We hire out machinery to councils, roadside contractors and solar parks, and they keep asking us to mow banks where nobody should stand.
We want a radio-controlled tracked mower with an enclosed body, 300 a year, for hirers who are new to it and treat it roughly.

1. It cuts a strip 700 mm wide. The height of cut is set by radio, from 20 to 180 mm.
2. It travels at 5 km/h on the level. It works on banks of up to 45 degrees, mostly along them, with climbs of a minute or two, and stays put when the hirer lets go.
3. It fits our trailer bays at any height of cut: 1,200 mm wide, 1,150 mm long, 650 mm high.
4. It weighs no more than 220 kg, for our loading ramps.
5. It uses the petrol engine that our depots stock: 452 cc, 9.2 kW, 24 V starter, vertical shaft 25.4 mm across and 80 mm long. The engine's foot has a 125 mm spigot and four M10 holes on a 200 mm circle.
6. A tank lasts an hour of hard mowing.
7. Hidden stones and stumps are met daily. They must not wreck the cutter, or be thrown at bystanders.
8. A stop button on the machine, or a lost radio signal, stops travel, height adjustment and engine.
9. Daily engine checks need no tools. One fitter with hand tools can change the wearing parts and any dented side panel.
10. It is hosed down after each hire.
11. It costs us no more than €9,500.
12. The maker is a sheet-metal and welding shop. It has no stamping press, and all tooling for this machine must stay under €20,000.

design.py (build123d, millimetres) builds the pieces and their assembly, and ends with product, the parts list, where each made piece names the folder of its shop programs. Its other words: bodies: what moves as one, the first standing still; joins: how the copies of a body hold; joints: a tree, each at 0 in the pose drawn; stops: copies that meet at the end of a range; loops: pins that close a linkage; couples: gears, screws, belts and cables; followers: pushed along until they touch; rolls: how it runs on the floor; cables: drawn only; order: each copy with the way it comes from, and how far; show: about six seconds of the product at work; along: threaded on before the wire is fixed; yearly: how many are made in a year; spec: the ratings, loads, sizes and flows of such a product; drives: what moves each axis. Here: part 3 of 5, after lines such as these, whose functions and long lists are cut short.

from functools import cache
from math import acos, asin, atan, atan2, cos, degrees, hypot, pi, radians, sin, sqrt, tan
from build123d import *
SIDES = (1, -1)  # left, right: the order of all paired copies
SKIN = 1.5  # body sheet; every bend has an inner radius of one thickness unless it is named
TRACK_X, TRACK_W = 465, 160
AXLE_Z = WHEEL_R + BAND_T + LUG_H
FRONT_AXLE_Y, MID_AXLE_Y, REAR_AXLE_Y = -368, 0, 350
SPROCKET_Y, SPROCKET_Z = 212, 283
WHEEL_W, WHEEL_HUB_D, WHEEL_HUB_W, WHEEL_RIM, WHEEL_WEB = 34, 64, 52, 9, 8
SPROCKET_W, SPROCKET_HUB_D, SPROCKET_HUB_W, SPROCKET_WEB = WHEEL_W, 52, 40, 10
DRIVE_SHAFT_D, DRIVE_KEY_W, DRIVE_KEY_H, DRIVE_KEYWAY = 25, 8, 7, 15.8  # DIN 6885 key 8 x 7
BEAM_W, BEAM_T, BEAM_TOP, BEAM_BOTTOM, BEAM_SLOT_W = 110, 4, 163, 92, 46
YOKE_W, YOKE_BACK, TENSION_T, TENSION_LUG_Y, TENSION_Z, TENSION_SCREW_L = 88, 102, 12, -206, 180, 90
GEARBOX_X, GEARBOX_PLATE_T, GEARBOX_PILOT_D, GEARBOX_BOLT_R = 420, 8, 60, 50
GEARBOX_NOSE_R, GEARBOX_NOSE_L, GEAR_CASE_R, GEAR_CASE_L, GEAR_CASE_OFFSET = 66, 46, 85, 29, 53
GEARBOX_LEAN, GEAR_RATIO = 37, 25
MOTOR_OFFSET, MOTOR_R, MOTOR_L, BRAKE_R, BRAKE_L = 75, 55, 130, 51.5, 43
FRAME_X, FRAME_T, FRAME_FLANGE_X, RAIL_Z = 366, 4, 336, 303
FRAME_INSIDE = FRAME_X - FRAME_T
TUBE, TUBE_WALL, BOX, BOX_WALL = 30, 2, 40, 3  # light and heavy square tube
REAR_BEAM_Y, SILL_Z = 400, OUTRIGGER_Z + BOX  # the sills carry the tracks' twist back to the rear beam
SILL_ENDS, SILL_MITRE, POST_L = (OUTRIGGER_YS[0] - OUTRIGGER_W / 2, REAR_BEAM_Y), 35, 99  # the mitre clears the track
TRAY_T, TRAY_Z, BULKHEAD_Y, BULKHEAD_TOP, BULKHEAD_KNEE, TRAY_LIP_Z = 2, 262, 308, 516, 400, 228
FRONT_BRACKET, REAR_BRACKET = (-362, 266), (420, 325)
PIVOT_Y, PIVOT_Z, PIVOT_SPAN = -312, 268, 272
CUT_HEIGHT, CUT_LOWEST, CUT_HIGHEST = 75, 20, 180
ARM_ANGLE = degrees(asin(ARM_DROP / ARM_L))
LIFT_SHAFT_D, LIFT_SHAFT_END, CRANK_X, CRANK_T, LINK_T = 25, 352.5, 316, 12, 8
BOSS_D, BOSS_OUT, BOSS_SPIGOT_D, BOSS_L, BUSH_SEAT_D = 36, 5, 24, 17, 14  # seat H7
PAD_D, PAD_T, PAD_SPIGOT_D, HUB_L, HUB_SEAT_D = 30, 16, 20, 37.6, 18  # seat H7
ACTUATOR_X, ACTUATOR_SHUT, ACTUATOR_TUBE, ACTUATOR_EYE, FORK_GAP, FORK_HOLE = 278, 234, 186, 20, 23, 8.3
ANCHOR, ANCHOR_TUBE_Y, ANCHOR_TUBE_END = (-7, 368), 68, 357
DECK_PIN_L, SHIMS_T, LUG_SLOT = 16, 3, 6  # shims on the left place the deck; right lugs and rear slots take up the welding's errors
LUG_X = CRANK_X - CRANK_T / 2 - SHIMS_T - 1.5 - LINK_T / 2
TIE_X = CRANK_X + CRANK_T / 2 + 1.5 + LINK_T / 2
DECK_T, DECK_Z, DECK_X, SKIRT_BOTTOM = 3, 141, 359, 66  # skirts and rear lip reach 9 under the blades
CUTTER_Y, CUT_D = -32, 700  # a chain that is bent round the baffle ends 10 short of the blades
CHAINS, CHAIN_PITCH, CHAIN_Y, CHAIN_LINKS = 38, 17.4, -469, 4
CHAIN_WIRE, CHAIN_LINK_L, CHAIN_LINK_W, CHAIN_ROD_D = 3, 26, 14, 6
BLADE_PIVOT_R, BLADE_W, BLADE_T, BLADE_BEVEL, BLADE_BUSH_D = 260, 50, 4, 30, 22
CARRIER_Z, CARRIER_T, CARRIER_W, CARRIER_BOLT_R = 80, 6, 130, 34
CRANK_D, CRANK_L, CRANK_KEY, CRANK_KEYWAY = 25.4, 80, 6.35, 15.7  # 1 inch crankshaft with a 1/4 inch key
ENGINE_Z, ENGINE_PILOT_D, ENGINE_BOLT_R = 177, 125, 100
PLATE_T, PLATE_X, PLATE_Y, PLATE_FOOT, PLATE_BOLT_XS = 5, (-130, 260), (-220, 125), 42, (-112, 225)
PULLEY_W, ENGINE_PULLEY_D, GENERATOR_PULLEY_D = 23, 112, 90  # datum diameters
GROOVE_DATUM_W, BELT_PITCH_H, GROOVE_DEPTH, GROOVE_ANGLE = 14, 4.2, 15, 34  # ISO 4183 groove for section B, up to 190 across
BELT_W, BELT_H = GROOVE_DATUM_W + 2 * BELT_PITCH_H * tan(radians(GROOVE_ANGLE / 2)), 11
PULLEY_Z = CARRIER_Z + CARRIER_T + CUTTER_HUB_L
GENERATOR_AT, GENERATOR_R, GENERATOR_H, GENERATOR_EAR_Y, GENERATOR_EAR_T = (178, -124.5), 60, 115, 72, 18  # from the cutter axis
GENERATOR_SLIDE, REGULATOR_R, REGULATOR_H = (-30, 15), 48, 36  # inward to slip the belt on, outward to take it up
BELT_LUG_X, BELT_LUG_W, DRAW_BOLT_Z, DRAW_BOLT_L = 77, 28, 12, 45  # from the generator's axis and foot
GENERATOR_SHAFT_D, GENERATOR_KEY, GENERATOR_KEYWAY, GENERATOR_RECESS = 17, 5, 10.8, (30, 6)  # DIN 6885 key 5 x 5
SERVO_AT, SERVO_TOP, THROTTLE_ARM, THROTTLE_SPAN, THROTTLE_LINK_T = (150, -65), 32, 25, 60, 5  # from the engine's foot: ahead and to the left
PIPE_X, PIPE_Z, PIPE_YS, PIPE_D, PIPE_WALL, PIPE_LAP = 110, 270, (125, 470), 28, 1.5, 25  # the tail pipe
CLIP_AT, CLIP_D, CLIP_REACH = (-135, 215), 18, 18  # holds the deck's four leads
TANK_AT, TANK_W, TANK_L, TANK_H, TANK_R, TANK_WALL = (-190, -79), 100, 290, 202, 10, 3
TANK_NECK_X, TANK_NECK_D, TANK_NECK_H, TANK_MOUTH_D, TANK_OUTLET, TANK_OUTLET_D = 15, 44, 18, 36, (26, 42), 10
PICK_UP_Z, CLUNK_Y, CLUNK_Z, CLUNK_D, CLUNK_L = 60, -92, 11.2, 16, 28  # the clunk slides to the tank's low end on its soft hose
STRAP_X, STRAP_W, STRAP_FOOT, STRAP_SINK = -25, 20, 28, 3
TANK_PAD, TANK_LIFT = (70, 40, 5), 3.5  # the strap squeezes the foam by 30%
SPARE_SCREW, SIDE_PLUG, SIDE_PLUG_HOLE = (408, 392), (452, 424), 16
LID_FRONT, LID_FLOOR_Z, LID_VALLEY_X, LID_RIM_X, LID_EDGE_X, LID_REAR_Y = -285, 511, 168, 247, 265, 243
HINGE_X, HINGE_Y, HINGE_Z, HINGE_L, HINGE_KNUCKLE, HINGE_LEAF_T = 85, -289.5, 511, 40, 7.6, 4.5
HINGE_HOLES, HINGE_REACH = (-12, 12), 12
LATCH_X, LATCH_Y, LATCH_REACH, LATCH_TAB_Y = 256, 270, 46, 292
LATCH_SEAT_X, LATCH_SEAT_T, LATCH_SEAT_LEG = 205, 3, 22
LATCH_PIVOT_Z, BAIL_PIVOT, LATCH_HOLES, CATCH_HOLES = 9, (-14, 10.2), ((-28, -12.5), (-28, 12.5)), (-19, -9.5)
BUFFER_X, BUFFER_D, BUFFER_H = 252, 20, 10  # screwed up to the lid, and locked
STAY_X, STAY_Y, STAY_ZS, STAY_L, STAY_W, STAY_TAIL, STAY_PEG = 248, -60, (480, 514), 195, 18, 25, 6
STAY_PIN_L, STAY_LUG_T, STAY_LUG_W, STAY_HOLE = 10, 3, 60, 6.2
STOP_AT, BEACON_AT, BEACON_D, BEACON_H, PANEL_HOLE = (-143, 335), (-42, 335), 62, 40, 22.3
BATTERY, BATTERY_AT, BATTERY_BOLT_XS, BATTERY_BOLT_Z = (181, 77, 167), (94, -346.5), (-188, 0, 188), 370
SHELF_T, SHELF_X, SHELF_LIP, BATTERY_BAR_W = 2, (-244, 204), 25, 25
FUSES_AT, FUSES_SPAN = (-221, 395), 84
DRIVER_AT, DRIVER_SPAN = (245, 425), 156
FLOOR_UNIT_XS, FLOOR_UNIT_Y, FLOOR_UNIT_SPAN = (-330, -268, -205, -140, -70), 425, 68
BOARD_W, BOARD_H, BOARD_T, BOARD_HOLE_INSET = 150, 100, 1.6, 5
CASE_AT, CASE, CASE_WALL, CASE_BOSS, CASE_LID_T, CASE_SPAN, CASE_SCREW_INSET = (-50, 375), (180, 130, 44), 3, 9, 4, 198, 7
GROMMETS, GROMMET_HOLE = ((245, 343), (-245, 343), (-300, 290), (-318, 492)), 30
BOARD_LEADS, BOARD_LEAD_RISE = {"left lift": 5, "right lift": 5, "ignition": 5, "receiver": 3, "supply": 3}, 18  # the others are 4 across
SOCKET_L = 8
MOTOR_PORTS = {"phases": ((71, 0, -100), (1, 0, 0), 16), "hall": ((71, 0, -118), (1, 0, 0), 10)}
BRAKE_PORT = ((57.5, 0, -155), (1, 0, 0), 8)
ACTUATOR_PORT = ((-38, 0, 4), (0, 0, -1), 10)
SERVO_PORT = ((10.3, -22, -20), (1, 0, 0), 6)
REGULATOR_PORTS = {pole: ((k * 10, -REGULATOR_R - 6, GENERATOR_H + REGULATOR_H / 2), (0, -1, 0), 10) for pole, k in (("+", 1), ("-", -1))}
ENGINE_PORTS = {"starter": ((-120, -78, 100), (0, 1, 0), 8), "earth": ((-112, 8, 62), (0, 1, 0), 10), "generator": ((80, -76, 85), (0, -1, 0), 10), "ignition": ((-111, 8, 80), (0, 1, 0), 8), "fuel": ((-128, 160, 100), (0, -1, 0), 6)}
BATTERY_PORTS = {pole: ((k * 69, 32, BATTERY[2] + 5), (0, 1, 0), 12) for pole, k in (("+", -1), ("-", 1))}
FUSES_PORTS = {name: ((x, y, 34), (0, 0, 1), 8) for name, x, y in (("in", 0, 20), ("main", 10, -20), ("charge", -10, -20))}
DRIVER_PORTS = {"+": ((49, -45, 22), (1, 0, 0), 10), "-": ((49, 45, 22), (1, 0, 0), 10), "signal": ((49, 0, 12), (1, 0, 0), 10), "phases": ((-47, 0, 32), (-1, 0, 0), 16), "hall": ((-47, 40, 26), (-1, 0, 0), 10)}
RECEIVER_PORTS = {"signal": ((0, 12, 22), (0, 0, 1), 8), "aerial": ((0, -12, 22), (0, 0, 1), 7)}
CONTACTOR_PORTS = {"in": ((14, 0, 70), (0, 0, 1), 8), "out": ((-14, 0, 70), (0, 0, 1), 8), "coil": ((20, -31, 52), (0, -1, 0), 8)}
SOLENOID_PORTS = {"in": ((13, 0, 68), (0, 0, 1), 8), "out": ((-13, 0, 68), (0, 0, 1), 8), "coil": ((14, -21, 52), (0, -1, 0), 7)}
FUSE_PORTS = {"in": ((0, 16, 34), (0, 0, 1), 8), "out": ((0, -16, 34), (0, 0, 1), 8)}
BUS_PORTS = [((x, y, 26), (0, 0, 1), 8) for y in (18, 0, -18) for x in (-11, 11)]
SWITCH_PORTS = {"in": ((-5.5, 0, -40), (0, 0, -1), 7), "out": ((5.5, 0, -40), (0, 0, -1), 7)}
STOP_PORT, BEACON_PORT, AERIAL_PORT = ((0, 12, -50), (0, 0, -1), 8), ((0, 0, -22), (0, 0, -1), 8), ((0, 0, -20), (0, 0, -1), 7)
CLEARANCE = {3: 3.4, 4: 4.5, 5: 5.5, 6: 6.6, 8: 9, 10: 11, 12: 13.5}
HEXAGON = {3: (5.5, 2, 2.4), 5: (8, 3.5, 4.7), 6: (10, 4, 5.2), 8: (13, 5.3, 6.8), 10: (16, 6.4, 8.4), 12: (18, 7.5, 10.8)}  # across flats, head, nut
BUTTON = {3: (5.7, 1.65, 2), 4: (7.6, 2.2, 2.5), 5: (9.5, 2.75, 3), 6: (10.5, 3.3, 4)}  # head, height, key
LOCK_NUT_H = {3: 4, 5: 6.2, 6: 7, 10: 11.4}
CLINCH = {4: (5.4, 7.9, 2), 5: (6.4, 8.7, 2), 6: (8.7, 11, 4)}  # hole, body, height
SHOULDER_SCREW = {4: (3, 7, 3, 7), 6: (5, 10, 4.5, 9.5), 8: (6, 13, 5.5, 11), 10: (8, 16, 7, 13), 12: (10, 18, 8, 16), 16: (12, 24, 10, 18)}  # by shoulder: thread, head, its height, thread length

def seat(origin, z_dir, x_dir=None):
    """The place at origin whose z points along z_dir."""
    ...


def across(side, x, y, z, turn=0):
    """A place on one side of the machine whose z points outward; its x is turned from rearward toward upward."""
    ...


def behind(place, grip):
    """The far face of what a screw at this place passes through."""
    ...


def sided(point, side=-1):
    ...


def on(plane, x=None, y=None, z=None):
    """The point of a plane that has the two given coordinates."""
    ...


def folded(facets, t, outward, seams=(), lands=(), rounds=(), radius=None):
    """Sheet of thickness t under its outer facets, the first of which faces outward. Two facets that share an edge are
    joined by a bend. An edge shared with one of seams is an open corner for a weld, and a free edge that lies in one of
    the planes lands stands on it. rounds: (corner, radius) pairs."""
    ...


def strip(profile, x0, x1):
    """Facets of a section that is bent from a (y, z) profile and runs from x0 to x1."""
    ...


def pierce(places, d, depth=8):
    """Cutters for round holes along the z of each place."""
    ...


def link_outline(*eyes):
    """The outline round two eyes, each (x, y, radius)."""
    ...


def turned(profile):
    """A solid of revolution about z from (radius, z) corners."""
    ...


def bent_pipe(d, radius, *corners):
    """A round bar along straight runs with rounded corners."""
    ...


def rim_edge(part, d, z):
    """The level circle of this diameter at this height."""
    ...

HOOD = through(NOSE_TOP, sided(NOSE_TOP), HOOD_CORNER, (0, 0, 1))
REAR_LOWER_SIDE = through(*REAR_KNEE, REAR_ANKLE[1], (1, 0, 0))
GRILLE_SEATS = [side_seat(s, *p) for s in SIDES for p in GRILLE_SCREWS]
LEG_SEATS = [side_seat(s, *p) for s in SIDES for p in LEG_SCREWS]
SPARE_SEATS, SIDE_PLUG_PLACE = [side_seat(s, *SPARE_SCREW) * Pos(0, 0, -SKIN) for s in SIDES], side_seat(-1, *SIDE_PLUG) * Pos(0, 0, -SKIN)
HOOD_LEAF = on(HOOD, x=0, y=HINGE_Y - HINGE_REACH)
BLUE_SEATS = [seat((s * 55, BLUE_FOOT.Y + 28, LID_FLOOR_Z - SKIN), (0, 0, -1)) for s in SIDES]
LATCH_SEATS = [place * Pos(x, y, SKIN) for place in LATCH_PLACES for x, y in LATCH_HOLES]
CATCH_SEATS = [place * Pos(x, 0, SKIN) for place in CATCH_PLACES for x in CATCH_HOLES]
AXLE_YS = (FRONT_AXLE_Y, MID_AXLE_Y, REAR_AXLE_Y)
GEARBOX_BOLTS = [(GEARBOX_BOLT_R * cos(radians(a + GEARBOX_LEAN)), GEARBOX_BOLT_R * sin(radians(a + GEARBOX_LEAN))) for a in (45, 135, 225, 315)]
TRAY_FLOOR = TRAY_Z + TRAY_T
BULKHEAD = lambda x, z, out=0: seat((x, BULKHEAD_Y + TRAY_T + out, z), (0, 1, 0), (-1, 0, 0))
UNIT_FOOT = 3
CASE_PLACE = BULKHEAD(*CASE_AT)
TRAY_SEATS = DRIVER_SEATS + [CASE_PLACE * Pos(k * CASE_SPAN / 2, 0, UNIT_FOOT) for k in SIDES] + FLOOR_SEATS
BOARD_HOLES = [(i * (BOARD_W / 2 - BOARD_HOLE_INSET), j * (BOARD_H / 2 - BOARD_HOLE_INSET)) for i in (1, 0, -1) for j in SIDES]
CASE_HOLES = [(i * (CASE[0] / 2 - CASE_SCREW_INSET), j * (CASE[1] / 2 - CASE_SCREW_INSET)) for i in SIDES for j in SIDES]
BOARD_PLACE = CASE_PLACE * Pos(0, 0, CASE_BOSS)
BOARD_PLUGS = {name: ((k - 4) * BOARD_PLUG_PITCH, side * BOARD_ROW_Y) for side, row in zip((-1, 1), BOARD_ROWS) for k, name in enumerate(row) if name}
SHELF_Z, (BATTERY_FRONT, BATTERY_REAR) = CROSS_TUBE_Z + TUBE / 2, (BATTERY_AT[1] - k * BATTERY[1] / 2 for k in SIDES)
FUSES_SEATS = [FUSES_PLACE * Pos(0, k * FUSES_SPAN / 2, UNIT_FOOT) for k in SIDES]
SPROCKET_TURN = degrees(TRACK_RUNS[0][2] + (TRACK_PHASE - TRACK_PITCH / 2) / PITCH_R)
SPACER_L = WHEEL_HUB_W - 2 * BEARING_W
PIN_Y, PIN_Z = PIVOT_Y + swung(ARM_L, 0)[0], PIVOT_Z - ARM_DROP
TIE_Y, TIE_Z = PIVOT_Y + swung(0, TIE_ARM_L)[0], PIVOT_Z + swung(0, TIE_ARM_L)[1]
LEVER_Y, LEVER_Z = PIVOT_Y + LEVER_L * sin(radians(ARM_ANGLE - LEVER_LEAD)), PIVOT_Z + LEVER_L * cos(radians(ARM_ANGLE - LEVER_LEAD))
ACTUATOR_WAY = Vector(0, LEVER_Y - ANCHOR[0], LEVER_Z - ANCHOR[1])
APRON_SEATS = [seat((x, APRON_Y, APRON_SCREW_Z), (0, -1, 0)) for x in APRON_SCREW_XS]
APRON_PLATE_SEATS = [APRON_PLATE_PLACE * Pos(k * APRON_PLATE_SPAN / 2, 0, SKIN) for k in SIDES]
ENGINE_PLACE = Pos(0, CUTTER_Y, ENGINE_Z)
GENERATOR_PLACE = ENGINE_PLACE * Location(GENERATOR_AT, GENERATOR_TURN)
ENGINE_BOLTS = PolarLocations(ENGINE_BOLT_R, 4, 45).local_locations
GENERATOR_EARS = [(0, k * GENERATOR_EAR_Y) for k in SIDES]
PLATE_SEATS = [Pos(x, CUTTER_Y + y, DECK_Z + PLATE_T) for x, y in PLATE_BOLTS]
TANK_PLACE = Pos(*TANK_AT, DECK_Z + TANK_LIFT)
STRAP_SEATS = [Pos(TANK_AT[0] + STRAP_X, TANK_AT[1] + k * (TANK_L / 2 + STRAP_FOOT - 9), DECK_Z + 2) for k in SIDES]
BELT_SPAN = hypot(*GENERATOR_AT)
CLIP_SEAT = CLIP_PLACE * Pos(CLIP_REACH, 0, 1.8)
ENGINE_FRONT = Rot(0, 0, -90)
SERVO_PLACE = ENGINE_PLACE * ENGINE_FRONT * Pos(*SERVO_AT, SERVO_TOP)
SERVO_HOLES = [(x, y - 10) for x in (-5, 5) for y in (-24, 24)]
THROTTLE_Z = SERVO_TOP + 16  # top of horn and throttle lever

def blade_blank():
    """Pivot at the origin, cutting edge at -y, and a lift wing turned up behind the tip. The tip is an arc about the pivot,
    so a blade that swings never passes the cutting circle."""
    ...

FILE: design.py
def make_blade():
    with BuildPart() as blade:
        add(blade_blank())
        with BuildSketch(Plane.YZ):
            Polygon((-BLADE_W / 2, 0), (2 * BLADE_T / tan(radians(BLADE_BEVEL)) - BLADE_W / 2, 2 * BLADE_T), (-BLADE_W / 2, 2 * BLADE_T), align=None)
        extrude(amount=CUT_D / 2, both=True, mode=Mode.SUBTRACT)
    return blade.part


BLADE_BUSH_FLANGE, BLADE_BUSH_BORE, BLADE_BUSH_COVE, BLADE_BOLT_HEAD = (34, 3.5), 10.5, 0.6, 22.4  # countersunk for ISO 10642 M10
BLADE_BUSH_L = CARRIER_Z - CUT_HEIGHT + BLADE_BUSH_FLANGE[1]
BLADE_BUSH_PROFILE = [(BLADE_BOLT_HEAD / 2, 0), (BLADE_BUSH_FLANGE[0] / 2 - 0.5, 0), (BLADE_BUSH_FLANGE[0] / 2, 0.5), (BLADE_BUSH_FLANGE[0] / 2, BLADE_BUSH_FLANGE[1]), (BLADE_BUSH_D / 2, BLADE_BUSH_FLANGE[1]),
                      (BLADE_BUSH_D / 2, BLADE_BUSH_L - 0.4), (BLADE_BUSH_D / 2 - 0.4, BLADE_BUSH_L), (BLADE_BUSH_BORE / 2, BLADE_BUSH_L), (BLADE_BUSH_BORE / 2, (BLADE_BOLT_HEAD - BLADE_BUSH_BORE) / 2)]


def make_blade_bush():
    with BuildPart() as bush:
        add(turned(BLADE_BUSH_PROFILE))
        fillet(rim_edge(bush, BLADE_BUSH_D, BLADE_BUSH_FLANGE[1]), BLADE_BUSH_COVE)
    return bush.part


def tank_body(less):
    """The tank's outer shape, or its inner one less a wall; the strap lies in a channel across the top."""
    top, floor = TANK_H - less, STRAP_W / 2 + 0.5 + less * tan(pi / 8)
    with BuildPart() as body:
        with Locations((0, 0, TANK_H / 2)):
            Box(TANK_W - 2 * less, TANK_L - 2 * less, TANK_H - 2 * less)
        fillet(body.edges(), TANK_R - less)
        with BuildSketch(Plane.XZ):
            Polygon(*[(STRAP_X + k * (floor + rise), top - STRAP_SINK + rise) for k, rise in ((-1, 0), (1, 0), (1, 2 * STRAP_SINK), (-1, 2 * STRAP_SINK))], align=None)
        extrude(amount=TANK_L, both=True, mode=Mode.SUBTRACT)
    return body.part


def make_fuel_tank():
    with BuildPart() as tank:
        add(tank_body(0))
        add(tank_body(TANK_WALL), mode=Mode.SUBTRACT)
        with Locations((TANK_NECK_X, 0, TANK_H)):
            Hole(TANK_MOUTH_D / 2, 2 * TANK_WALL)
        with Locations((*TANK_OUTLET, TANK_H)):
            Hole(TANK_OUTLET_D / 2, 2 * TANK_WALL)
    return tank.part


def make_tank_strap():
    half, top = TANK_L / 2 + 2.5, TANK_LIFT + TANK_H - STRAP_SINK + 2
    facets = strip([(-half - STRAP_FOOT + 2, 2), (-half, 2), (-half, top), (half, top), (half, 2), (half + STRAP_FOOT - 2, 2)], -STRAP_W / 2, STRAP_W / 2)
    with BuildPart() as strap:
        add(folded([facets[k] for k in (2, 1, 3, 0, 4)], 2, (0, 0, 1)))
        add(pierce([Pos(0, place.position.Y - TANK_AT[1], 0) for place in STRAP_SEATS], CLEARANCE[6]), mode=Mode.SUBTRACT)
    return strap.part


def make_battery_bar():
    """Three screws draw it against the batteries' backs"""
    with BuildPart() as bar:
        with BuildSketch():
            RectangleRounded(2 * BATTERY_BOLT_XS[-1] + 20, BATTERY_BAR_W, 4)
            with Locations(*[(x, 0) for x in BATTERY_BOLT_XS]):
                Circle(CLEARANCE[6] / 2, mode=Mode.SUBTRACT)
        extrude(amount=DECK_T)
    return bar.part


def make_control_board():
    with BuildPart() as board:
        with BuildSketch():
            Rectangle(BOARD_W, BOARD_H)
            with Locations(*BOARD_HOLES):
                Circle(1.6, mode=Mode.SUBTRACT)
        extrude(amount=BOARD_T)
    return board.part


# Bought units, to their outside sizes


def cylinder(d, z0, z1, x=0, y=0):
    return Solid.make_cylinder(d / 2, z1 - z0, Plane((x, y, z0)))


def block(w, l, z0, z1, x=0, y=0, r=0):
    box = Solid.make_box(w, l, z1 - z0, Plane((x - w / 2, y - l / 2, z0)))
    return box.fillet(r, box.edges().filter_by(Axis.Z)) if r else box


def hexagon(flats, z0, z1):
    r = flats / sqrt(3)
    return Solid.extrude(Face(Wire.make_polygon([(r * cos(k * pi / 3), r * sin(k * pi / 3), z0) for k in range(6)])), (0, 0, z1 - z0))


def unit(solids, hollows=()):
    with BuildPart() as part:
        add(solids)
        if hollows:
            add(hollows, mode=Mode.SUBTRACT)
    return part.part


def sockets(*ports):
    return [seat(at, way) * cylinder(d, -SOCKET_L, 0) for at, way, d in ports]


def make_gearbox_case():
    """Mounting face at z = 0, shaft along +z, motor toward +y, but for the rim of the round case"""
    back = -GEARBOX_NOSE_L - GEAR_CASE_L
    case = cylinder(2 * GEAR_CASE_R, back, -GEARBOX_NOSE_L, y=GEAR_CASE_OFFSET)
    case = case.chamfer(2, None, case.edges().filter_by(GeomType.CIRCLE))
    bolts = [cylinder(8, -20, 0, *tuple(p.position)[:2]) for p in PolarLocations(GEARBOX_BOLT_R, 4, 45).local_locations]
    rooms = [cylinder(30.1, -GEARBOX_NOSE_L, 10), cylinder(70, back + 27, -20), cylinder(30.1, back + 5, back + 27), cylinder(2 * MOTOR_OFFSET - 14, back + 5, back + 25), cylinder(22, back, back + 25, y=MOTOR_OFFSET)]
    return unit([case, cylinder(2 * GEARBOX_NOSE_R, -GEARBOX_NOSE_L - 1, 0), cylinder(2 * MOTOR_OFFSET - 6, back, -GEARBOX_NOSE_L), cylinder(GEARBOX_PILOT_D, 0, 6)], bolts + rooms)


SPROCKET_SEAT = TRACK_X - SPROCKET_HUB_W / 2 - GEARBOX_X


def make_gearbox_shaft():
    """With the planet carrier and the wheel that the motor's pinion meets, drawn without teeth."""
    back, end, wheel = -GEARBOX_NOSE_L - GEAR_CASE_L, SPROCKET_SEAT + SPROCKET_HUB_W - 1, MOTOR_OFFSET - 8
    gears = [(0, back + 7), (wheel, back + 7), (wheel, back + 23), (15, back + 23), (15, back + 27.2), (34, back + 27.2), (34, -20.2), (15, -20.2)]
    shaft = turned([*gears, (15, SPROCKET_SEAT), (DRIVE_SHAFT_D / 2, SPROCKET_SEAT), (DRIVE_SHAFT_D / 2, end - 1), (DRIVE_SHAFT_D / 2 - 1, end), (0, end)])
    return unit([shaft], [cylinder(10, end - 24, end), Pos(DRIVE_SHAFT_D / 2 - 4, 0, SPROCKET_SEAT + 19) * key(DRIVE_KEY_W, DRIVE_KEY_H, 32)])


def make_motor_housing():
    """Finned frame with its stator; the flange is at z = 0 and the tail toward -z."""
    fins = [p * block(8, 2.5, -MOTOR_L + 12, -12) for p in PolarLocations(MOTOR_R - 4, 20).local_locations]
    ends = [cylinder(2 * MOTOR_R, z, z + 12) for z in (-12, -MOTOR_L)]
    return unit([cylinder(2 * MOTOR_R - 12, -MOTOR_L, 0), *ends, *fins, block(20, 36, -126, -88, x=54, r=3), *sockets(*MOTOR_PORTS.values())], [cylinder(15.1, -MOTOR_L, 0), cylinder(57, -MOTOR_L + 14, -14)])


def make_motor_rotor():
    return unit([cylinder(15, -MOTOR_L - BRAKE_L + 6, 23), cylinder(55, -MOTOR_L + 14.3, -14.3), cylinder(60, -MOTOR_L - 12, -MOTOR_L - 6)])


def make_motor_brake():
    return unit([cylinder(2 * BRAKE_R, -MOTOR_L - BRAKE_L, -MOTOR_L), *sockets(BRAKE_PORT)], [cylinder(16, -MOTOR_L - BRAKE_L + 4, -MOTOR_L), cylinder(62, -MOTOR_L - 12.3, -MOTOR_L - 5.7)])


EXHAUST_PORT = (74, 172, 56)


def make_engine_block():
    """Foot at z = 0, cylinder toward +y"""
    fins = [block(136, 4, 30, 150, y=112 + 11 * k, r=1.5) for k in range(10)]
    shelf = [block(62, 24, THROTTLE_Z - 17, THROTTLE_Z - 3.2, x=SERVO_AT[0] - 19, y=SERVO_AT[1] + THROTTLE_SPAN, r=5), cylinder(6, THROTTLE_Z - 4, THROTTLE_Z + 0.2, SERVO_AT[0], SERVO_AT[1] + THROTTLE_SPAN),
             cylinder(10, THROTTLE_Z + 0.2, THROTTLE_Z + 2, SERVO_AT[0], SERVO_AT[1] + THROTTLE_SPAN)]
    starter, carburettor, pump = cylinder(60, 55, 150, -92, -88), block(50, 44, 70, 120, x=-85, y=190, r=6), block(34, 30, 85, 120, x=-120, y=183, r=4)
    filler = [Rot(0, 0, -72) * solid for solid in (cylinder(22, 34, 215, x=150), block(50, 20, 34, 54, x=125))]  # oil, reached from the lid
    head = [block(96, 140, 42, 140, y=160, r=8), block(104, 34, 40, 140, y=243, r=10), seat(EXHAUST_PORT, (1, 0, 0)) * cylinder(40, -30, 0)]
    bolts = [cylinder(10, 0, 24, *tuple(p.position)[:2]) for p in ENGINE_BOLTS]
    rooms = [cylinder(35.1, -5, 150), cylinder(150, 35, 120)]
    case = [cylinder(236, 0, 28), cylinder(ENGINE_PILOT_D, -4, 0), cylinder(216, 28, 150)]
    return unit([*case, *fins, *head, *(ENGINE_FRONT * solid for solid in shelf), starter, *filler, carburettor, pump, *sockets(*ENGINE_PORTS.values())], bolts + rooms)


def make_engine_shroud():
    with BuildPart() as shroud:
        with BuildSketch(Plane.XY.offset(150)):
            add(link_outline((0, 0, 135), (0, 165, 78)))
        extrude(amount=62)
        fillet(shroud.edges().group_by(Axis.Z)[-1], 18)
        add(turned([(0, 211), (94, 211), (90, 240), (70, 252), (0, 252)]))  # fan screen
        add(block(80, 80, 120, 200, x=-95, y=208, r=12))  # air cleaner
        add([cylinder(206, 150, 204), cylinder(166, 200, 236), block(140, 150, 110, 150, y=175)], mode=Mode.SUBTRACT)
        add([p * block(38, 6, 230, 256) for p in PolarLocations(58, 18).local_locations], mode=Mode.SUBTRACT)
    return shroud.part


def make_engine_muffler():
    """Beside the crankcase, behind a guard; the spark arrester sits in its outlet"""
    (x, y, z), rise, end = EXHAUST_PORT, PIPE_Z - ENGINE_Z, PIPE_YS[0] + PIPE_LAP - CUTTER_Y
    can = block(80, 116, 33, 133, x=160, y=32)
    can = can.fillet(16, can.edges().filter_by(Axis.Y))
    guard = [block(94, 130, 36, 130, x=160, y=32, r=8) - block(92, 128, 36, 130, x=160, y=32, r=7) - block(60, 140, 36, 130, x=130, y=32), *(block(7, 12, 77, 89, x=203, y=32 + k * 35) for k in SIDES)]
    header = bent_pipe(28, 30, (x, y, z), (x + 30, y, z), (138, 125, z), (138, 88, z))
    outlet = [(138, 70, rise), (138, 105, rise), (PIPE_X, 135, rise), (PIPE_X, end, rise)]
    bore = PIPE_D - 2 * PIPE_WALL
    return unit([can, *guard, header, bent_pipe(bore - 0.1, 26, *outlet)], [bent_pipe(bore - 3, 26, *outlet)])


CRANK_SHOULDER = PULLEY_Z + PULLEY_W - ENGINE_Z
CRANK_KEY_L, CRANK_KEY_Z = 56, -42


def make_crankshaft():
    shaft = turned([(0, -CRANK_L), (CRANK_D / 2 - 1, -CRANK_L), (CRANK_D / 2, 1 - CRANK_L), (CRANK_D / 2, CRANK_SHOULDER), (17.5, CRANK_SHOULDER), (17.5, 35.3), (68, 35.3), (68, 119.7), (17.5, 119.7), (17.5, 155), (98, 155), (98, 198), (0, 198)])
    return unit([shaft], [cylinder(12, -CRANK_L, 34 - CRANK_L), Pos(CRANK_D / 2 - 3.55, 0, CRANK_KEY_Z) * key(CRANK_KEY, CRANK_KEY, CRANK_KEY_L)])


def make_throttle_lever():
    with BuildPart() as lever:
        with BuildSketch(Plane.XY.offset(-3)):
            add(link_outline((0, 0, 8), (THROTTLE_ARM, 0, 5)))
            Circle(3.05, mode=Mode.SUBTRACT)
            with Locations((THROTTLE_ARM, 0)):
                Circle(1.5, mode=Mode.SUBTRACT)
        extrude(amount=3)
    return lever.part


DRAW_HOLE, DRAW_THREAD = seat((GENERATOR_R, 0, DRAW_BOLT_Z), (1, 0, 0)), 38

def make_generator_housing():
    """Two ears lie across the belt's line; the rectifier and regulator sit on top, in the draught of its own fan"""
    ribs = [p * block(6, 3, 22, GENERATOR_H - 12) for p in PolarLocations(GENERATOR_R - 3, 18).local_locations]
    foot = [block(28, 2 * GENERATOR_EAR_Y + 28, 0, GENERATOR_EAR_T, r=13), cylinder(2 * GENERATOR_R, 0, 22)]
    shell = [cylinder(2 * GENERATOR_R - 10, 0, GENERATOR_H), cylinder(2 * GENERATOR_R, GENERATOR_H - 12, GENERATOR_H), cylinder(2 * REGULATOR_R, GENERATOR_H, GENERATOR_H + REGULATOR_H)]
    vents = [p * block(24, 5, GENERATOR_H + REGULATOR_H - 8, GENERATOR_H + REGULATOR_H) for p in PolarLocations(REGULATOR_R - 16, 12).local_locations]
    holes = [*(cylinder(CLEARANCE[10], 0, GENERATOR_EAR_T, *at) for at in GENERATOR_EARS), DRAW_HOLE * cylinder(8, -DRAW_THREAD, 0)]
    return unit(foot + shell + ribs + sockets(*REGULATOR_PORTS.values()), [*vents, *holes, cylinder(25.1, 0, GENERATOR_H - 6), cylinder(66, 22, GENERATOR_H - 20)])


GENERATOR_END = PULLEY_Z + GENERATOR_RECESS[1] + 0.5 - ENGINE_Z


def make_generator_rotor():
    shaft = [cylinder(GENERATOR_SHAFT_D, GENERATOR_END, 0), cylinder(25, CRANK_SHOULDER, GENERATOR_H - 8), cylinder(64, 22.3, GENERATOR_H - 20.3)]
    return unit(shaft, [cylinder(6, GENERATOR_END, GENERATOR_END + 18), Pos(GENERATOR_SHAFT_D / 2 - 3, 0, GENERATOR_END + 8) * key(GENERATOR_KEY, GENERATOR_KEY, 12)])


def make_v_belt():
    def loop(z, inset):
        return link_outline((0, 0, ENGINE_PULLEY_D / 2 + BELT_PITCH_H - inset), (BELT_SPAN, 0, GENERATOR_PULLEY_D / 2 + BELT_PITCH_H - inset)).outer_wire().moved(Pos(0, 0, z))

    narrow = BELT_W / 2 - BELT_H * tan(radians(GROOVE_ANGLE / 2))
    hollow = [Solid.make_loft([loop(k * narrow, BELT_H), loop(k * BELT_W / 2, 0.3)], ruled=True) for k in SIDES]
    core = Solid.extrude(Face(loop(-narrow, BELT_H)), (0, 0, 2 * narrow))
    return unit([Solid.extrude(Face(loop(0.1 - BELT_W / 2, 0)), (0, 0, BELT_W - 0.2))], [core, *hollow])


def make_servo_case():
    """The ears' underside is at z = 0, the output at the origin."""
    return unit([block(20, 40, -27, 10, y=-10, r=1.5), block(20, 55, 0, 2.5, y=-10, r=2), *sockets(SERVO_PORT)], [cylinder(6.1, 2, 10), *(cylinder(3.6, 0, 3, x, y) for x, y in SERVO_HOLES)])


def make_servo_horn():
    top = THROTTLE_Z - SERVO_TOP
    with BuildPart() as horn:
        with BuildSketch(Plane.XY.offset(top - 3)):
            add(link_outline((0, 0, 7), (THROTTLE_ARM, 0, 5)))
            with Locations((THROTTLE_ARM, 0)):
                Circle(1.5, mode=Mode.SUBTRACT)
        extrude(amount=3)
        add(cylinder(6, 2.2, top))
    return horn.part


def eye_hole(z):
    return Location((0, 0, z), (90, 0, 0)) * cylinder(FORK_HOLE, -15, 15)


def make_actuator_housing():
    """Rear pin at the origin along y, rod toward +z, motor at -x."""
    low, top, off = ACTUATOR_EYE / 2 + 4, ACTUATOR_TUBE, 38
    gearbox = Solid.extrude(link_outline((0, 0, 22), (-off, 0, 21.5)).moved(Pos(0, 0, low)), (0, 0, 30))
    motor = cylinder(38, low + 30, low + 88, x=-off)
    motor = motor.fillet(3, [motor.edges().sort_by(Axis.Z)[-1]])
    eye = [block(ACTUATOR_EYE, ACTUATOR_EYE, 0, low), Rot(90, 0, 0) * cylinder(ACTUATOR_EYE, -ACTUATOR_EYE / 2, ACTUATOR_EYE / 2)]
    return unit([gearbox, motor, *eye, cylinder(33, low, top), cylinder(36, top - 14, top), cylinder(14, low - 4, low, x=-off), *sockets(ACTUATOR_PORT)], [eye_hole(0), cylinder(ACTUATOR_EYE + 0.2, low + 28, top)])


def make_actuator_rod():
    return unit([cylinder(ACTUATOR_EYE, ACTUATOR_EYE / 2 + 34, ACTUATOR_SHUT + ACTUATOR_EYE / 2)], [eye_hole(ACTUATOR_SHUT)])


def make_chain():
    """Four links that hang from the origin; the first lies in the yz plane."""
    r, run = (CHAIN_LINK_W - CHAIN_WIRE) / 2, CHAIN_LINK_L + CHAIN_WIRE - (CHAIN_LINK_W - CHAIN_WIRE)
    path = SlotCenterToCenter(run, 2 * r, mode=Mode.PRIVATE).wire()
    link = Solid.sweep(Face(Wire.make_circle(CHAIN_WIRE / 2, Plane(path @ 0, z_dir=path % 0))), path)
    return unit([Pos(0, 0, -CHAIN_LINK_L / 2 - k * (CHAIN_LINK_L - 0.4)) * Rot(0, 0, 90 * k) * Rot(0, 90, 0) * link for k in range(CHAIN_LINKS)])


def hinge_leaf(place, way, holes, knuckles):
    """A leaf under the sheet at place, with its knuckles about the x axis."""
    plate = place * block(HINGE_L, 14, -SKIN - HINGE_LEAF_T, -SKIN, y=way * 0.5, r=2)
    barrels = [Rot(0, 90, 0) * cylinder(HINGE_KNUCKLE, a, b) for a, b in knuckles]
    webs = [place * block(b - a, 9, -SKIN - HINGE_LEAF_T, -SKIN, x=(a + b) / 2, y=-way * 7.5) for a, b in knuckles]
    return [plate, *barrels, *webs], [place * cylinder(4, -SKIN - HINGE_LEAF_T, 0, x=x) for x in holes]


def make_hinge_fixed_leaf():
    solids, holes = hinge_leaf(seat(HOOD_LEAF - Vector(0, HINGE_Y, HINGE_Z), HOOD.z_dir, (1, 0, 0)), -1, HINGE_HOLES, ((-HINGE_L / 2, -7), (7, HINGE_L / 2)))
    return unit([*solids, Rot(0, 90, 0) * cylinder(3.5, -HINGE_L / 2, HINGE_L / 2)], holes)


def make_hinge_moving_leaf():
    solids, holes = hinge_leaf(Pos(0, HINGE_REACH, LID_FLOOR_Z - HINGE_Z), 1, HINGE_HOLES, ((-6.85, 6.85),))
    return unit(solids, [*holes, Rot(0, 90, 0) * cylinder(3.6, -HINGE_L / 2, HINGE_L / 2)])


def stay_arm(start, *layers):
    """An arm from the knee at the origin along x to its eye."""
    blade = Pos((STAY_L + start) / 2, 0) * SlotCenterToCenter(STAY_L - start, STAY_W, mode=Mode.PRIVATE).face()
    return [*(Solid.extrude(Pos(0, 0, z0) * blade, (0, 0, z1 - z0)) for z0, z1 in layers), cylinder(STAY_W, -4.8, 4.8, STAY_L)]


def make_stay_fork():
    knee = [cylinder(6, -4.8, 4.8), cylinder(22, 1.55, 4.8), cylinder(22, -4.8, -1.55)]
    return unit([*stay_arm(0, (1.55, 3.55), (-3.55, -1.55)), *knee], [cylinder(8.1, -5, 5, STAY_L)])


def make_stay_blade():
    """Its peg meets the fork before the knee is straight."""
    return unit([*stay_arm(-STAY_TAIL, (-1.5, 1.5)), cylinder(STAY_PEG, -3.55, 3.55, -STAY_TAIL)], [cylinder(6.1, -2, 2), cylinder(8.1, -5, 5, STAY_L)])


def pin_y(d, half, x, z):
    return Location((x, 0, z), (90, 0, 0)) * cylinder(d, -half, half)


def make_latch_base():
    """Toggle latch: the lever's pivot stands over the origin and the hook lies toward +x."""
    return unit([block(42, 36, 0, SKIN, x=-14, r=4), block(8, 6.6, 0, LATCH_PIVOT_Z), pin_y(8, 3.3, 0, LATCH_PIVOT_Z), pin_y(3, 5.5, 0, LATCH_PIVOT_Z), block(5, 6, 0, LATCH_PIVOT_Z + 5, x=-31)],
                [cylinder(CLEARANCE[4], 0, SKIN, x, y) for x, y in LATCH_HOLES])


def make_latch_lever():
    top = LATCH_PIVOT_Z + 6.5
    cheeks = [block(28, 1.5, LATCH_PIVOT_Z - 4.5, top, x=-10, y=k * 4.2) for k in SIDES] + [pin_y(9, 4.95, 0, LATCH_PIVOT_Z)]
    return unit([*cheeks, block(34, 9.9, top - SKIN, top, x=-23)], [pin_y(9.2, 3.45, 0, LATCH_PIVOT_Z), pin_y(3.1, 6, 0, LATCH_PIVOT_Z), pin_y(3.1, 6, *BAIL_PIVOT)])


def make_latch_grip():
    grip = block(36, 12, LATCH_PIVOT_Z + 3, LATCH_PIVOT_Z + 8.5, x=-58, r=4)
    return unit([grip.fillet(1.5, grip.edges().group_by(Axis.Z)[-1])])


def make_latch_bail():
    (x, z), end = BAIL_PIVOT, Vector(LATCH_REACH + 1.5, 0, 1.5)
    way = end - Vector(x, 0, z)
    path = RectangleRounded(way.length, 15, 2.2, mode=Mode.PRIVATE).wire()
    loop = Solid.sweep(Face(Wire.make_circle(1.5, Plane(path @ 0, z_dir=path % 0))), path)
    return unit([seat(end - way / 2, way.cross(Vector(0, 1, 0)), way) * loop])


def make_latch_catch():
    return unit([block(24.5, 11, 0, SKIN, x=-12.25), block(3, 9, 0, 7, x=-1.5), block(7, 9, 5, 7, x=0.5)], [cylinder(CLEARANCE[4], 0, SKIN, x) for x in CATCH_HOLES])


def make_lid_buffer():
    return unit([turned([(0, 0), (BUFFER_D / 2, 0), (BUFFER_D / 2 - 2, BUFFER_H), (0, BUFFER_H)]), cylinder(6, -18, 0)])


STOP_GUARD_T = 2


def make_stop_guard():
    """A yellow cup, cut low on two sides for the hand."""
    cup = turned([(PANEL_HOLE / 2, 0), (29, 0), (34, 37), (31, 37), (26.3, STOP_GUARD_T), (PANEL_HOLE / 2, STOP_GUARD_T)])
    return unit([cup], [Location((0, 0, 76), (90, 0, 0)) * block(58, 100, -40, 40, r=11)])


def make_stop_body():
    return unit([cylinder(29.5, STOP_GUARD_T, 10), cylinder(22, -14, 10)], [cylinder(16.2, -4, 10)])


def make_stop_head():
    return unit([turned([(0, 2), (8, 2), (8, 15), (14, 15), (14, 20), (20, 23), (20, 29), (16, 32.5), (8, 34), (0, 34)])])


def make_stop_contacts():
    return unit([block(30, 38, -45, -14, r=2), *sockets(STOP_PORT)])


def make_panel_nut():
    return unit([hexagon(27, 0, 6)], [cylinder(22, 0, 6)])


def make_beacon():
    lens = cylinder(BEACON_D, 8, BEACON_H)
    return unit([lens.fillet(3, [lens.edges().sort_by(Axis.Z)[-1]]), cylinder(BEACON_D + 2, 0, 8), cylinder(22, -16, 0), *sockets(BEACON_PORT)])


def make_main_switch():
    return unit([cylinder(44, 0, 8), block(40, 10, 8, 20, r=4), cylinder(22, -34, 0), *sockets(*SWITCH_PORTS.values())])


def make_aerial():
    puck = cylinder(46, 0, 14)
    return unit([puck.fillet(5, [puck.edges().sort_by(Axis.Z)[-1]]), cylinder(12, -14, 0), *sockets(AERIAL_PORT)])


def make_battery():
    w, l, h = BATTERY
    case = block(w, l, 0, h, r=5)
    return unit([case.fillet(3, case.edges().filter_by(Axis.Z, reverse=True)), *sockets(*BATTERY_PORTS.values())])


def flanged_unit(span, w, l, h, ports, extras=(), hollows=()):
    """A case w x l x h on a foot with two screw holes, span apart along y."""
    holes = [cylinder(CLEARANCE[5], 0, UNIT_FOOT, y=k * span / 2) for k in SIDES]
    return unit([block(min(w, 30), span + 14, 0, UNIT_FOOT, r=4), block(w, l, 0, h, r=3), *extras, *sockets(*ports)], [*holes, *hollows])


def make_motor_driver():
    return flanged_unit(DRIVER_SPAN, 84, 138, 42, DRIVER_PORTS.values(), hollows=[block(5, 140, 34, 42, x=10 * k) for k in range(-3, 4)])


def make_receiver():
    return flanged_unit(FLOOR_UNIT_SPAN, 34, 48, 16, RECEIVER_PORTS.values())


def make_bus_bar():
    return flanged_unit(FLOOR_UNIT_SPAN, 42, 52, 18, BUS_PORTS)


def make_contactor():
    return flanged_unit(FLOOR_UNIT_SPAN, 56, 50, 62, CONTACTOR_PORTS.values())


def make_starter_solenoid():
    return flanged_unit(FLOOR_UNIT_SPAN, 42, 42, 14, SOLENOID_PORTS.values(), [cylinder(40, 14, 46), block(46, 30, 46, 60, r=5)])


def make_fuse_holder():
    return flanged_unit(FLOOR_UNIT_SPAN, 34, 52, 26, FUSE_PORTS.values())


def make_battery_fuses():
    return flanged_unit(FUSES_SPAN, 40, 66, 26, FUSES_PORTS.values())


def board_leads():
    """Each lead of the board: its place along the row, its row, and its diameter."""
    for name, (x, y) in BOARD_PLUGS.items():
        for pin in (2, -2) if name == "supply" else (0,):
            yield x + pin, y, BOARD_LEADS.get(name, 4)


def make_control_box():
    """Each lead is pushed through a membrane of its own in the top or bottom wall"""
    w, l, h = CASE
    shell = block(w, l, 0, h, r=6) - block(w - 2 * CASE_WALL, l - 2 * CASE_WALL, CASE_WALL, h, r=3)
    posts = [*(cylinder(11, 0, h, *at) for at in CASE_HOLES), *(cylinder(7, 0, CASE_BOSS, *at) for at in BOARD_HOLES)]
    threads = [*(cylinder(4, h - 10, h, *at) for at in CASE_HOLES), *(cylinder(3, CASE_BOSS - 6, CASE_BOSS, *at) for at in BOARD_HOLES)]
    entries = [seat((x, 0, CASE_BOSS + BOARD_T + BOARD_LEAD_RISE), (0, y, 0)) * cylinder(d, l / 2 - CASE_WALL, l / 2) for x, y, d in board_leads()]
    ears = [cylinder(CLEARANCE[5], 0, UNIT_FOOT, x=k * CASE_SPAN / 2) for k in SIDES]
    return unit([shell, block(CASE_SPAN + 14, 30, 0, UNIT_FOOT, r=4), *posts], threads + entries + ears)


def make_control_box_lid():
    """Its gasket is left undrawn"""
    lid = block(*CASE[:2], 0, CASE_LID_T, r=6)
    return unit([lid.fillet(1.5, lid.edges().group_by(Axis.Z)[-1])], [cylinder(CLEARANCE[4], 0, CASE_LID_T, *at) for at in CASE_HOLES])


def make_hole_plug():
    r = SIDE_PLUG_HOLE / 2
    return unit([turned([(0, 1.6), (r / 2, 1.4), (r + 2, 0.6), (r + 2, 0), (r - 0.05, 0), (r - 0.05, -SKIN), (r + 0.35, -SKIN - 0.4), (r - 0.5, -9), (r - 1.2, -9), (r - 1.2, 0), (0, 0)])],
                [p * block(4, 1.8, -9, -0.8) for p in PolarLocations(r, 6).local_locations])


def make_grommet():
    r = GROMMET_HOLE / 2
    return unit([turned([(12, 2.5), (r + 3, 2.5), (r + 3, 0), (r, 0), (r, -TRAY_T), (r + 1.5, -TRAY_T), (r, -TRAY_T - 2.5), (12, -TRAY_T - 2.5)])])


def make_filler_neck():
    return unit([cylinder(TANK_MOUTH_D - 5, -12, 2), cylinder(TANK_NECK_D, 2, TANK_NECK_H)], [cylinder(TANK_MOUTH_D - 9, -12, TANK_NECK_H)])


def make_neck_seal():
    """Squeezed 0.4 all round in the tank's mouth."""
    return unit([cylinder(TANK_MOUTH_D + 0.8, -9, 0), cylinder(TANK_NECK_D + 2, 0, 2)], [cylinder(TANK_MOUTH_D - 5, -9, 2)])


def make_tank_cap():
    return unit([cylinder(TANK_NECK_D + 8, -14, 4)], [cylinder(TANK_NECK_D, -14, 0)])


def make_fuel_outlet():
    """Rubber bung, squeezed 0.4 all round, with the pick-up pipe."""
    return unit([cylinder(16, 0, 3), cylinder(TANK_OUTLET_D + 0.8, -8, 0), cylinder(6, PICK_UP_Z - TANK_H, 14)], [cylinder(4, PICK_UP_Z - TANK_H, 14)])


def make_fuel_clunk():
    """A weight with a felt filter; its nipple's mouth is at the origin."""
    weight = cylinder(CLUNK_D, -CLUNK_L, -SOCKET_L)
    return unit([weight.fillet(4, weight.edges().filter_by(GeomType.CIRCLE)), cylinder(6, -SOCKET_L, 0)], [cylinder(4, -CLUNK_L, 0)])


def make_cable_clip():
    r = CLIP_D / 2 + 2.3
    loop = lambda size: Location((0, 0, r), (90, 0, 0)) * cylinder(size, -7.2, 7.2)
    return unit([loop(2 * r + 1.6), block(CLIP_REACH + 6, 12, 0, 1.8, x=CLIP_REACH / 2 + 3, r=2)], [loop(CLIP_D), block(40, 20, -2, 0), cylinder(5.3, 0, 1.8, CLIP_REACH)])


def make_pipe_clamp():
    return unit([cylinder(PIPE_D + 2, 0, 18), block(26, 10, 2, 16, y=PIPE_D / 2 + 5.5, r=4)], [cylinder(PIPE_D, 0, 18)])


# Standard parts


def key(w, h, length):
    """Round-ended key along z, standing on x = 0."""
    return Solid.extrude(Plane.YZ * SlotOverall(length, w, rotation=90, mode=Mode.PRIVATE).face(), (h, 0, 0))


def shank(d, length):
    return turned([(0, 0), (d / 2, 0), (d / 2, 0.1 * d - length), (0.4 * d, -length), (0, -length)])


def chamfered_hexagon(flats, h):
    corner = flats / sqrt(3)
    return hexagon(flats, 0, h) & turned([(0, 0), (corner + 0.1, 0), (corner + 0.1, h - 0.7 * (corner - flats / 2)), (flats / 2 - 0.1, h), (0, h)])


def hex_bolt(d, length):
    return unit([shank(d, length), chamfered_hexagon(*HEXAGON[d][:2])])


def button_screw(d, length):
    head, h, socket = BUTTON[d]
    with BuildPart() as screw:
        with BuildSketch(Plane.XZ):
            with BuildLine():
                Polyline((0.4 * d, h), (0, h), (0, 0), (head / 2, 0), (head / 2, 0.15 * h))
                RadiusArc((head / 2, 0.15 * h), (0.4 * d, h), -0.6 * head)
            make_face()
        revolve(axis=Axis.Z)
        add(shank(d, length))
        add(hexagon(socket, 0.35 * h, h), mode=Mode.SUBTRACT)
    return screw.part


def countersunk_screw(d, length, head):
    """ISO 10642; the origin lies on the head."""
    return unit([shank(d, length), turned([(0, 0), (head / 2, 0), (0, -head / 2)])], [hexagon(0.6 * d, -0.44 * d, 0)])


def carriage_bolt(d, length):
    """DIN 603; the origin lies under the head."""
    return unit([shank(d, length), block(1.05 * d, 1.05 * d, -0.4 * d, 0), turned([(0, 0), (1.2 * d, 0), (1.2 * d, 0.1 * d), (0.8 * d, 0.36 * d), (0.4 * d, 0.5 * d), (0, 0.54 * d)])])


def shoulder_screw(d, length):
    """ISO 7379; the origin lies under the head."""
    thread, head, h, reach = SHOULDER_SCREW[d]
    return unit([cylinder(head, 0, h), cylinder(d - 0.05, -length, 0), Pos(0, 0, -length) * shank(thread, reach)], [hexagon(d / 2, 0.4 * h, h)])


def nut(d, locking=False):
    flats, _, h = HEXAGON[d]
    return unit([chamfered_hexagon(flats, h), *([cylinder(flats - 0.6, h, LOCK_NUT_H[d])] if locking else [])], [cylinder(d, 0, 2 * d)])


def washer(bore, d, t):
    return unit([cylinder(d, 0, t)], [cylinder(bore, 0, t)])


def clinch_nut(d):
    hole, body, h = CLINCH[d]
    return unit([cylinder(body, 0, h), cylinder(hole, -0.9, 0)], [cylinder(d, -1, h)])


def flanged_bush(bore, length):
    """The flange's underside is at z = 0."""
    return unit([cylinder(bore + 8, 0, 1), cylinder(bore + 2, 1 - length, 0)], [cylinder(bore + 0.04, -length, 1)])


# Places of the copies

FLIP = Rot(180, 0, 0)
WHEELS = [across(s, TRACK_X, y, AXLE_Z) for s in SIDES for y in AXLE_YS]
BEARINGS = [w * Pos(0, 0, z) for w in WHEELS for z in (SPACER_L / 2, -WHEEL_HUB_W / 2)]
AXLE_WASHERS = [w * end * Pos(0, 0, BEAM_W / 2) for w in WHEELS for end in (Pos(), FLIP)]
AXLE_BOLTS = [p * Pos(0, 0, 2.5) for p in AXLE_WASHERS]
TENSION_BOLTS = [seat((s * TRACK_X, FRONT_AXLE_Y + YOKE_BACK + TENSION_SCREW_L, TENSION_Z), (0, 1, 0)) for s in SIDES]
TENSION_NUTS = [seat((s * TRACK_X, TENSION_LUG_Y + TENSION_T / 2, TENSION_Z), (0, 1, 0)) for s in SIDES]
GEARBOXES = [across(s, GEARBOX_X, SPROCKET_Y, SPROCKET_Z, GEARBOX_LEAN + 90 * (1 - s)) for s in SIDES]
MOTORS = [g * Location((0, MOTOR_OFFSET, -GEARBOX_NOSE_L - GEAR_CASE_L), turn) for g, turn in zip(GEARBOXES, (-GEARBOX_LEAN, 180 + GEARBOX_LEAN))]
DRIVE_SHAFTS = [across(s, GEARBOX_X, SPROCKET_Y, SPROCKET_Z, SPROCKET_TURN) for s in SIDES]
GEARBOX_SEATS = [across(s, GEARBOX_X + GEARBOX_PLATE_T, SPROCKET_Y + y, SPROCKET_Z + z) for s in SIDES for y, z in GEARBOX_BOLTS]
SPROCKET_ENDS = [p * Pos(0, 0, SPROCKET_SEAT + SPROCKET_HUB_W) for p in DRIVE_SHAFTS]
POSTS = [seat((s * (FRAME_X + BOX / 2), ANCHOR_TUBE_Y, SILL_Z + (BOX + POST_L) / 2), (s, 0, 0), (0, 0, 1)) for s in SIDES]
POSTS += [seat((s * (ANCHOR_TUBE_END - POST_L / 2), ANCHOR_TUBE_Y, RAIL_Z + BOX / 2), (0, 0, -1), (s, 0, 0)) for s in SIDES]
FLANGE_GUSSETS = [seat((s * FRAME_INSIDE, ANCHOR_TUBE_Y + k * (BOX - LINK_T) / 2, RAIL_Z - FRAME_T), (0, 0, 1), (-s, 0, 0)) for s in SIDES for k in SIDES]
SILL_CAPS = [Location((s * (FRAME_X + BOX / 2), SILL_ENDS[1], SILL_Z), (SILL_MITRE - 90, 0, 0)) for s in SIDES]
CORNER_GUSSETS = [seat((s * FRAME_INSIDE, REAR_BEAM_Y - BOX / 2, SILL_Z - (BOX + FRAME_T) / 2), (0, 0, s), (-s, 0, 0)) for s in SIDES]
CRANK_TURN, CRANK_YS = Rot(-ARM_ANGLE, 0, 0), (0, PIVOT_SPAN)
BOSSES = [across(s, FRAME_X, PIVOT_Y, PIVOT_Z) for s in SIDES]
PADS = [across(s, FRAME_INSIDE, PIVOT_Y + PIVOT_SPAN, PIVOT_Z) * FLIP for s in SIDES]
HUBS = [p * Pos(0, 0, PAD_T + 1.2) for p in PADS]
BOSS_BUSHES = [p * end for p in BOSSES for end in (Pos(0, 0, BOSS_OUT), Pos(0, 0, BOSS_OUT - BOSS_L) * FLIP)]
HUB_BUSHES = [p * end for p in HUBS for end in (Pos(0, 0, HUB_L), FLIP)]
SHAFT_SCREWS = [across(s, LIFT_SHAFT_END + 20, PIVOT_Y, PIVOT_Z) for s in SIDES]
HUB_SCREWS = [p * Pos(0, 0, PAD_T + 40) for p in PADS]
LUG_BUSHES = [across(s, LUG_X + LINK_T / 2, PIN_Y, PIN_Z) for s in SIDES]
SHIMS = [across(1, x, PIN_Y + y, PIN_Z) for y in CRANK_YS for x in (CRANK_X - CRANK_T / 2 - SHIMS_T, CRANK_X - CRANK_T / 2 - DECK_PIN_L)]
TIE_BUSHES = [across(s, TIE_X - LINK_T / 2, TIE_Y + y, TIE_Z) * FLIP for s in SIDES for y in CRANK_YS]
DECK_PINS = [across(s, CRANK_X - CRANK_T / 2 - DECK_PIN_L, PIN_Y + y, PIN_Z) * FLIP for s in SIDES for y in CRANK_YS]
TIE_PINS = [across(s, CRANK_X + CRANK_T / 2 + 10, TIE_Y + y, TIE_Z) for s in SIDES for y in CRANK_YS]
ACTUATORS = [seat((s * ACTUATOR_X, *ANCHOR), ACTUATOR_WAY, Vector(1, 0, 0).cross(ACTUATOR_WAY)) for s in SIDES]
ACTUATOR_PINS = [across(s, ACTUATOR_X - 20, *eye) * FLIP for s in SIDES for eye in ((LEVER_Y, LEVER_Z), ANCHOR)]
ACTUATOR_WASHERS = [behind(p, 40) for p in ACTUATOR_PINS]
ACTUATOR_NUTS = [p * Pos(0, 0, 1.6) for p in ACTUATOR_WASHERS]
CUTTER = lambda z, x=0, y=0: Pos(x, CUTTER_Y + y, z)
BLADE_PIVOTS = [CUTTER(CUT_HEIGHT) * Rot(0, 0, a) * Pos(BLADE_PIVOT_R, 0, 0) for a in (0, 180)]
ENGINE_SEATS = [behind(ENGINE_PLACE * p, PLATE_T) for p in ENGINE_BOLTS]
PLATE_BOLT_SEATS, PLATE_NUTS = [p * Pos(0, 0, 2) for p in PLATE_SEATS], [behind(p, PLATE_T + DECK_T) for p in PLATE_SEATS]
GENERATOR_SEATS = [behind(GENERATOR_PLACE * Pos(*at), PLATE_T) for at in GENERATOR_EARS]
GENERATOR_WASHERS = [GENERATOR_PLACE * Pos(*at, GENERATOR_EAR_T) for at in GENERATOR_EARS]
DRAW_SEAT = GENERATOR_PLACE * seat((BELT_LUG_X + LINK_T, 0, DRAW_BOLT_Z), (1, 0, 0), (0, 1, 0))
CLUNK_PLACE = TANK_PLACE * seat((TANK_OUTLET[0], CLUNK_Y, CLUNK_Z), (0, 1, 0))
GENERATOR_PULLEY = GENERATOR_PLACE * Pos(0, 0, PULLEY_Z - ENGINE_Z)
GENERATOR_END_SEAT = GENERATOR_PULLEY * Pos(0, 0, GENERATOR_RECESS[1]) * FLIP
THROTTLE_PLACE = ENGINE_PLACE * ENGINE_FRONT * Pos(SERVO_AT[0], SERVO_AT[1] + THROTTLE_SPAN, THROTTLE_Z)
LINK_PLACE = THROTTLE_PLACE * Pos(THROTTLE_ARM, -THROTTLE_SPAN / 2, 0.5)
LINK_PINS = [LINK_PLACE * Pos(0, -k * THROTTLE_SPAN / 2, THROTTLE_LINK_T + 0.5) for k in SIDES]
LINK_NUTS = [behind(p, THROTTLE_LINK_T + 4) for p in LINK_PINS]
SERVO_SEATS = [SERVO_PLACE * Pos(x, y, 2.5) for x, y in SERVO_HOLES]
BOARD_SEATS = [BOARD_PLACE * Pos(x, y, BOARD_T) for x, y in BOARD_HOLES]
CASE_SEATS = [CASE_PLACE * Pos(x, y, CASE[2] + CASE_LID_T) for x, y in CASE_HOLES]
UNIT_SEATS = TRAY_SEATS + FUSES_SEATS
BATTERIES = [Pos(s * BATTERY_AT[0], BATTERY_AT[1], SHELF_Z + SHELF_T) for s in SIDES]
SOLENOID, CONTACTOR, CONTROL_FUSE, BUS, RECEIVER = (Pos(x, FLOOR_UNIT_Y, TRAY_FLOOR) for x in FLOOR_UNIT_XS)
DRIVERS = [BULKHEAD(s * DRIVER_AT[0], DRIVER_AT[1]) * Rot(0, 0, 90) for s in SIDES]
HINGES = [Pos(s * HINGE_X, HINGE_Y, HINGE_Z) for s in SIDES]
STAY_FOLD = degrees(asin((STAY_ZS[1] - STAY_ZS[0]) / 2 / STAY_L))
STAY_KNEES = [across(1, s * STAY_X, STAY_Y + STAY_L * cos(radians(STAY_FOLD)), sum(STAY_ZS) / 2, 180) for s in SIDES]
STAY_PINS = [across(s, STAY_X - STAY_PIN_L / 2, STAY_Y, z) * FLIP for s in SIDES for z in STAY_ZS]
STAY_NUTS = [behind(p, STAY_PIN_L + STAY_LUG_T) for p in STAY_PINS]
BRACKETS = [across(s, FRAME_X, *FRONT_BRACKET, 90) for s in SIDES]
BRACKETS += [seat(sided(on(REAR_LOWER_SIDE, y=REAR_BRACKET[0], z=REAR_BRACKET[1]), s), sided(REAR_LOWER_SIDE.z_dir, s), sided(REAR_LOWER_SIDE.y_dir, s)) for s in SIDES]

# Clinch nuts: each with the copy that it is pressed into
paired = lambda name, each: [f"{side} {name}-1" for side in ("Left", "Right") for _ in range(each)]
M4_NUTS = [
    *((behind(p, DECK_T + 2), "Chain carrier-1") for p in APRON_SEATS),
    *((behind(p, 2 * SKIN), "Cover nose-1") for p in BLUE_SEATS),
    *zip((behind(p, SKIN + LATCH_SEAT_T) for p in LATCH_SEATS), paired("latch seat", 2)),
    *zip((behind(p, 2 * SKIN) for p in CATCH_SEATS), paired("shoulder", 2)),
]

M5_NUTS = [
    *((behind(p, UNIT_FOOT + TRAY_T), "Rear tray-1") for p in TRAY_SEATS),
    *((behind(p, UNIT_FOOT + SHELF_T), "Battery shelf-1") for p in FUSES_SEATS),
    *((behind(p, grip + DECK_T), "Deck top-1") for seats, grip in (([CLIP_SEAT], 1.8), (APRON_PLATE_SEATS, SKIN)) for p in seats),
    *((behind(p, 2 * SKIN), f"Side grille-{k // 3 + 1}") for k, p in enumerate(GRILLE_SEATS)),
    *zip((behind(p, 2 * SKIN) for p in LEG_SEATS), (f"{side} {name}-1" for side in ("Left", "Right") for name in ("wall", "rear side", "rear side"))),
    *zip((behind(p, SKIN) for p in SPARE_SEATS), paired("rear side", 1)),
]
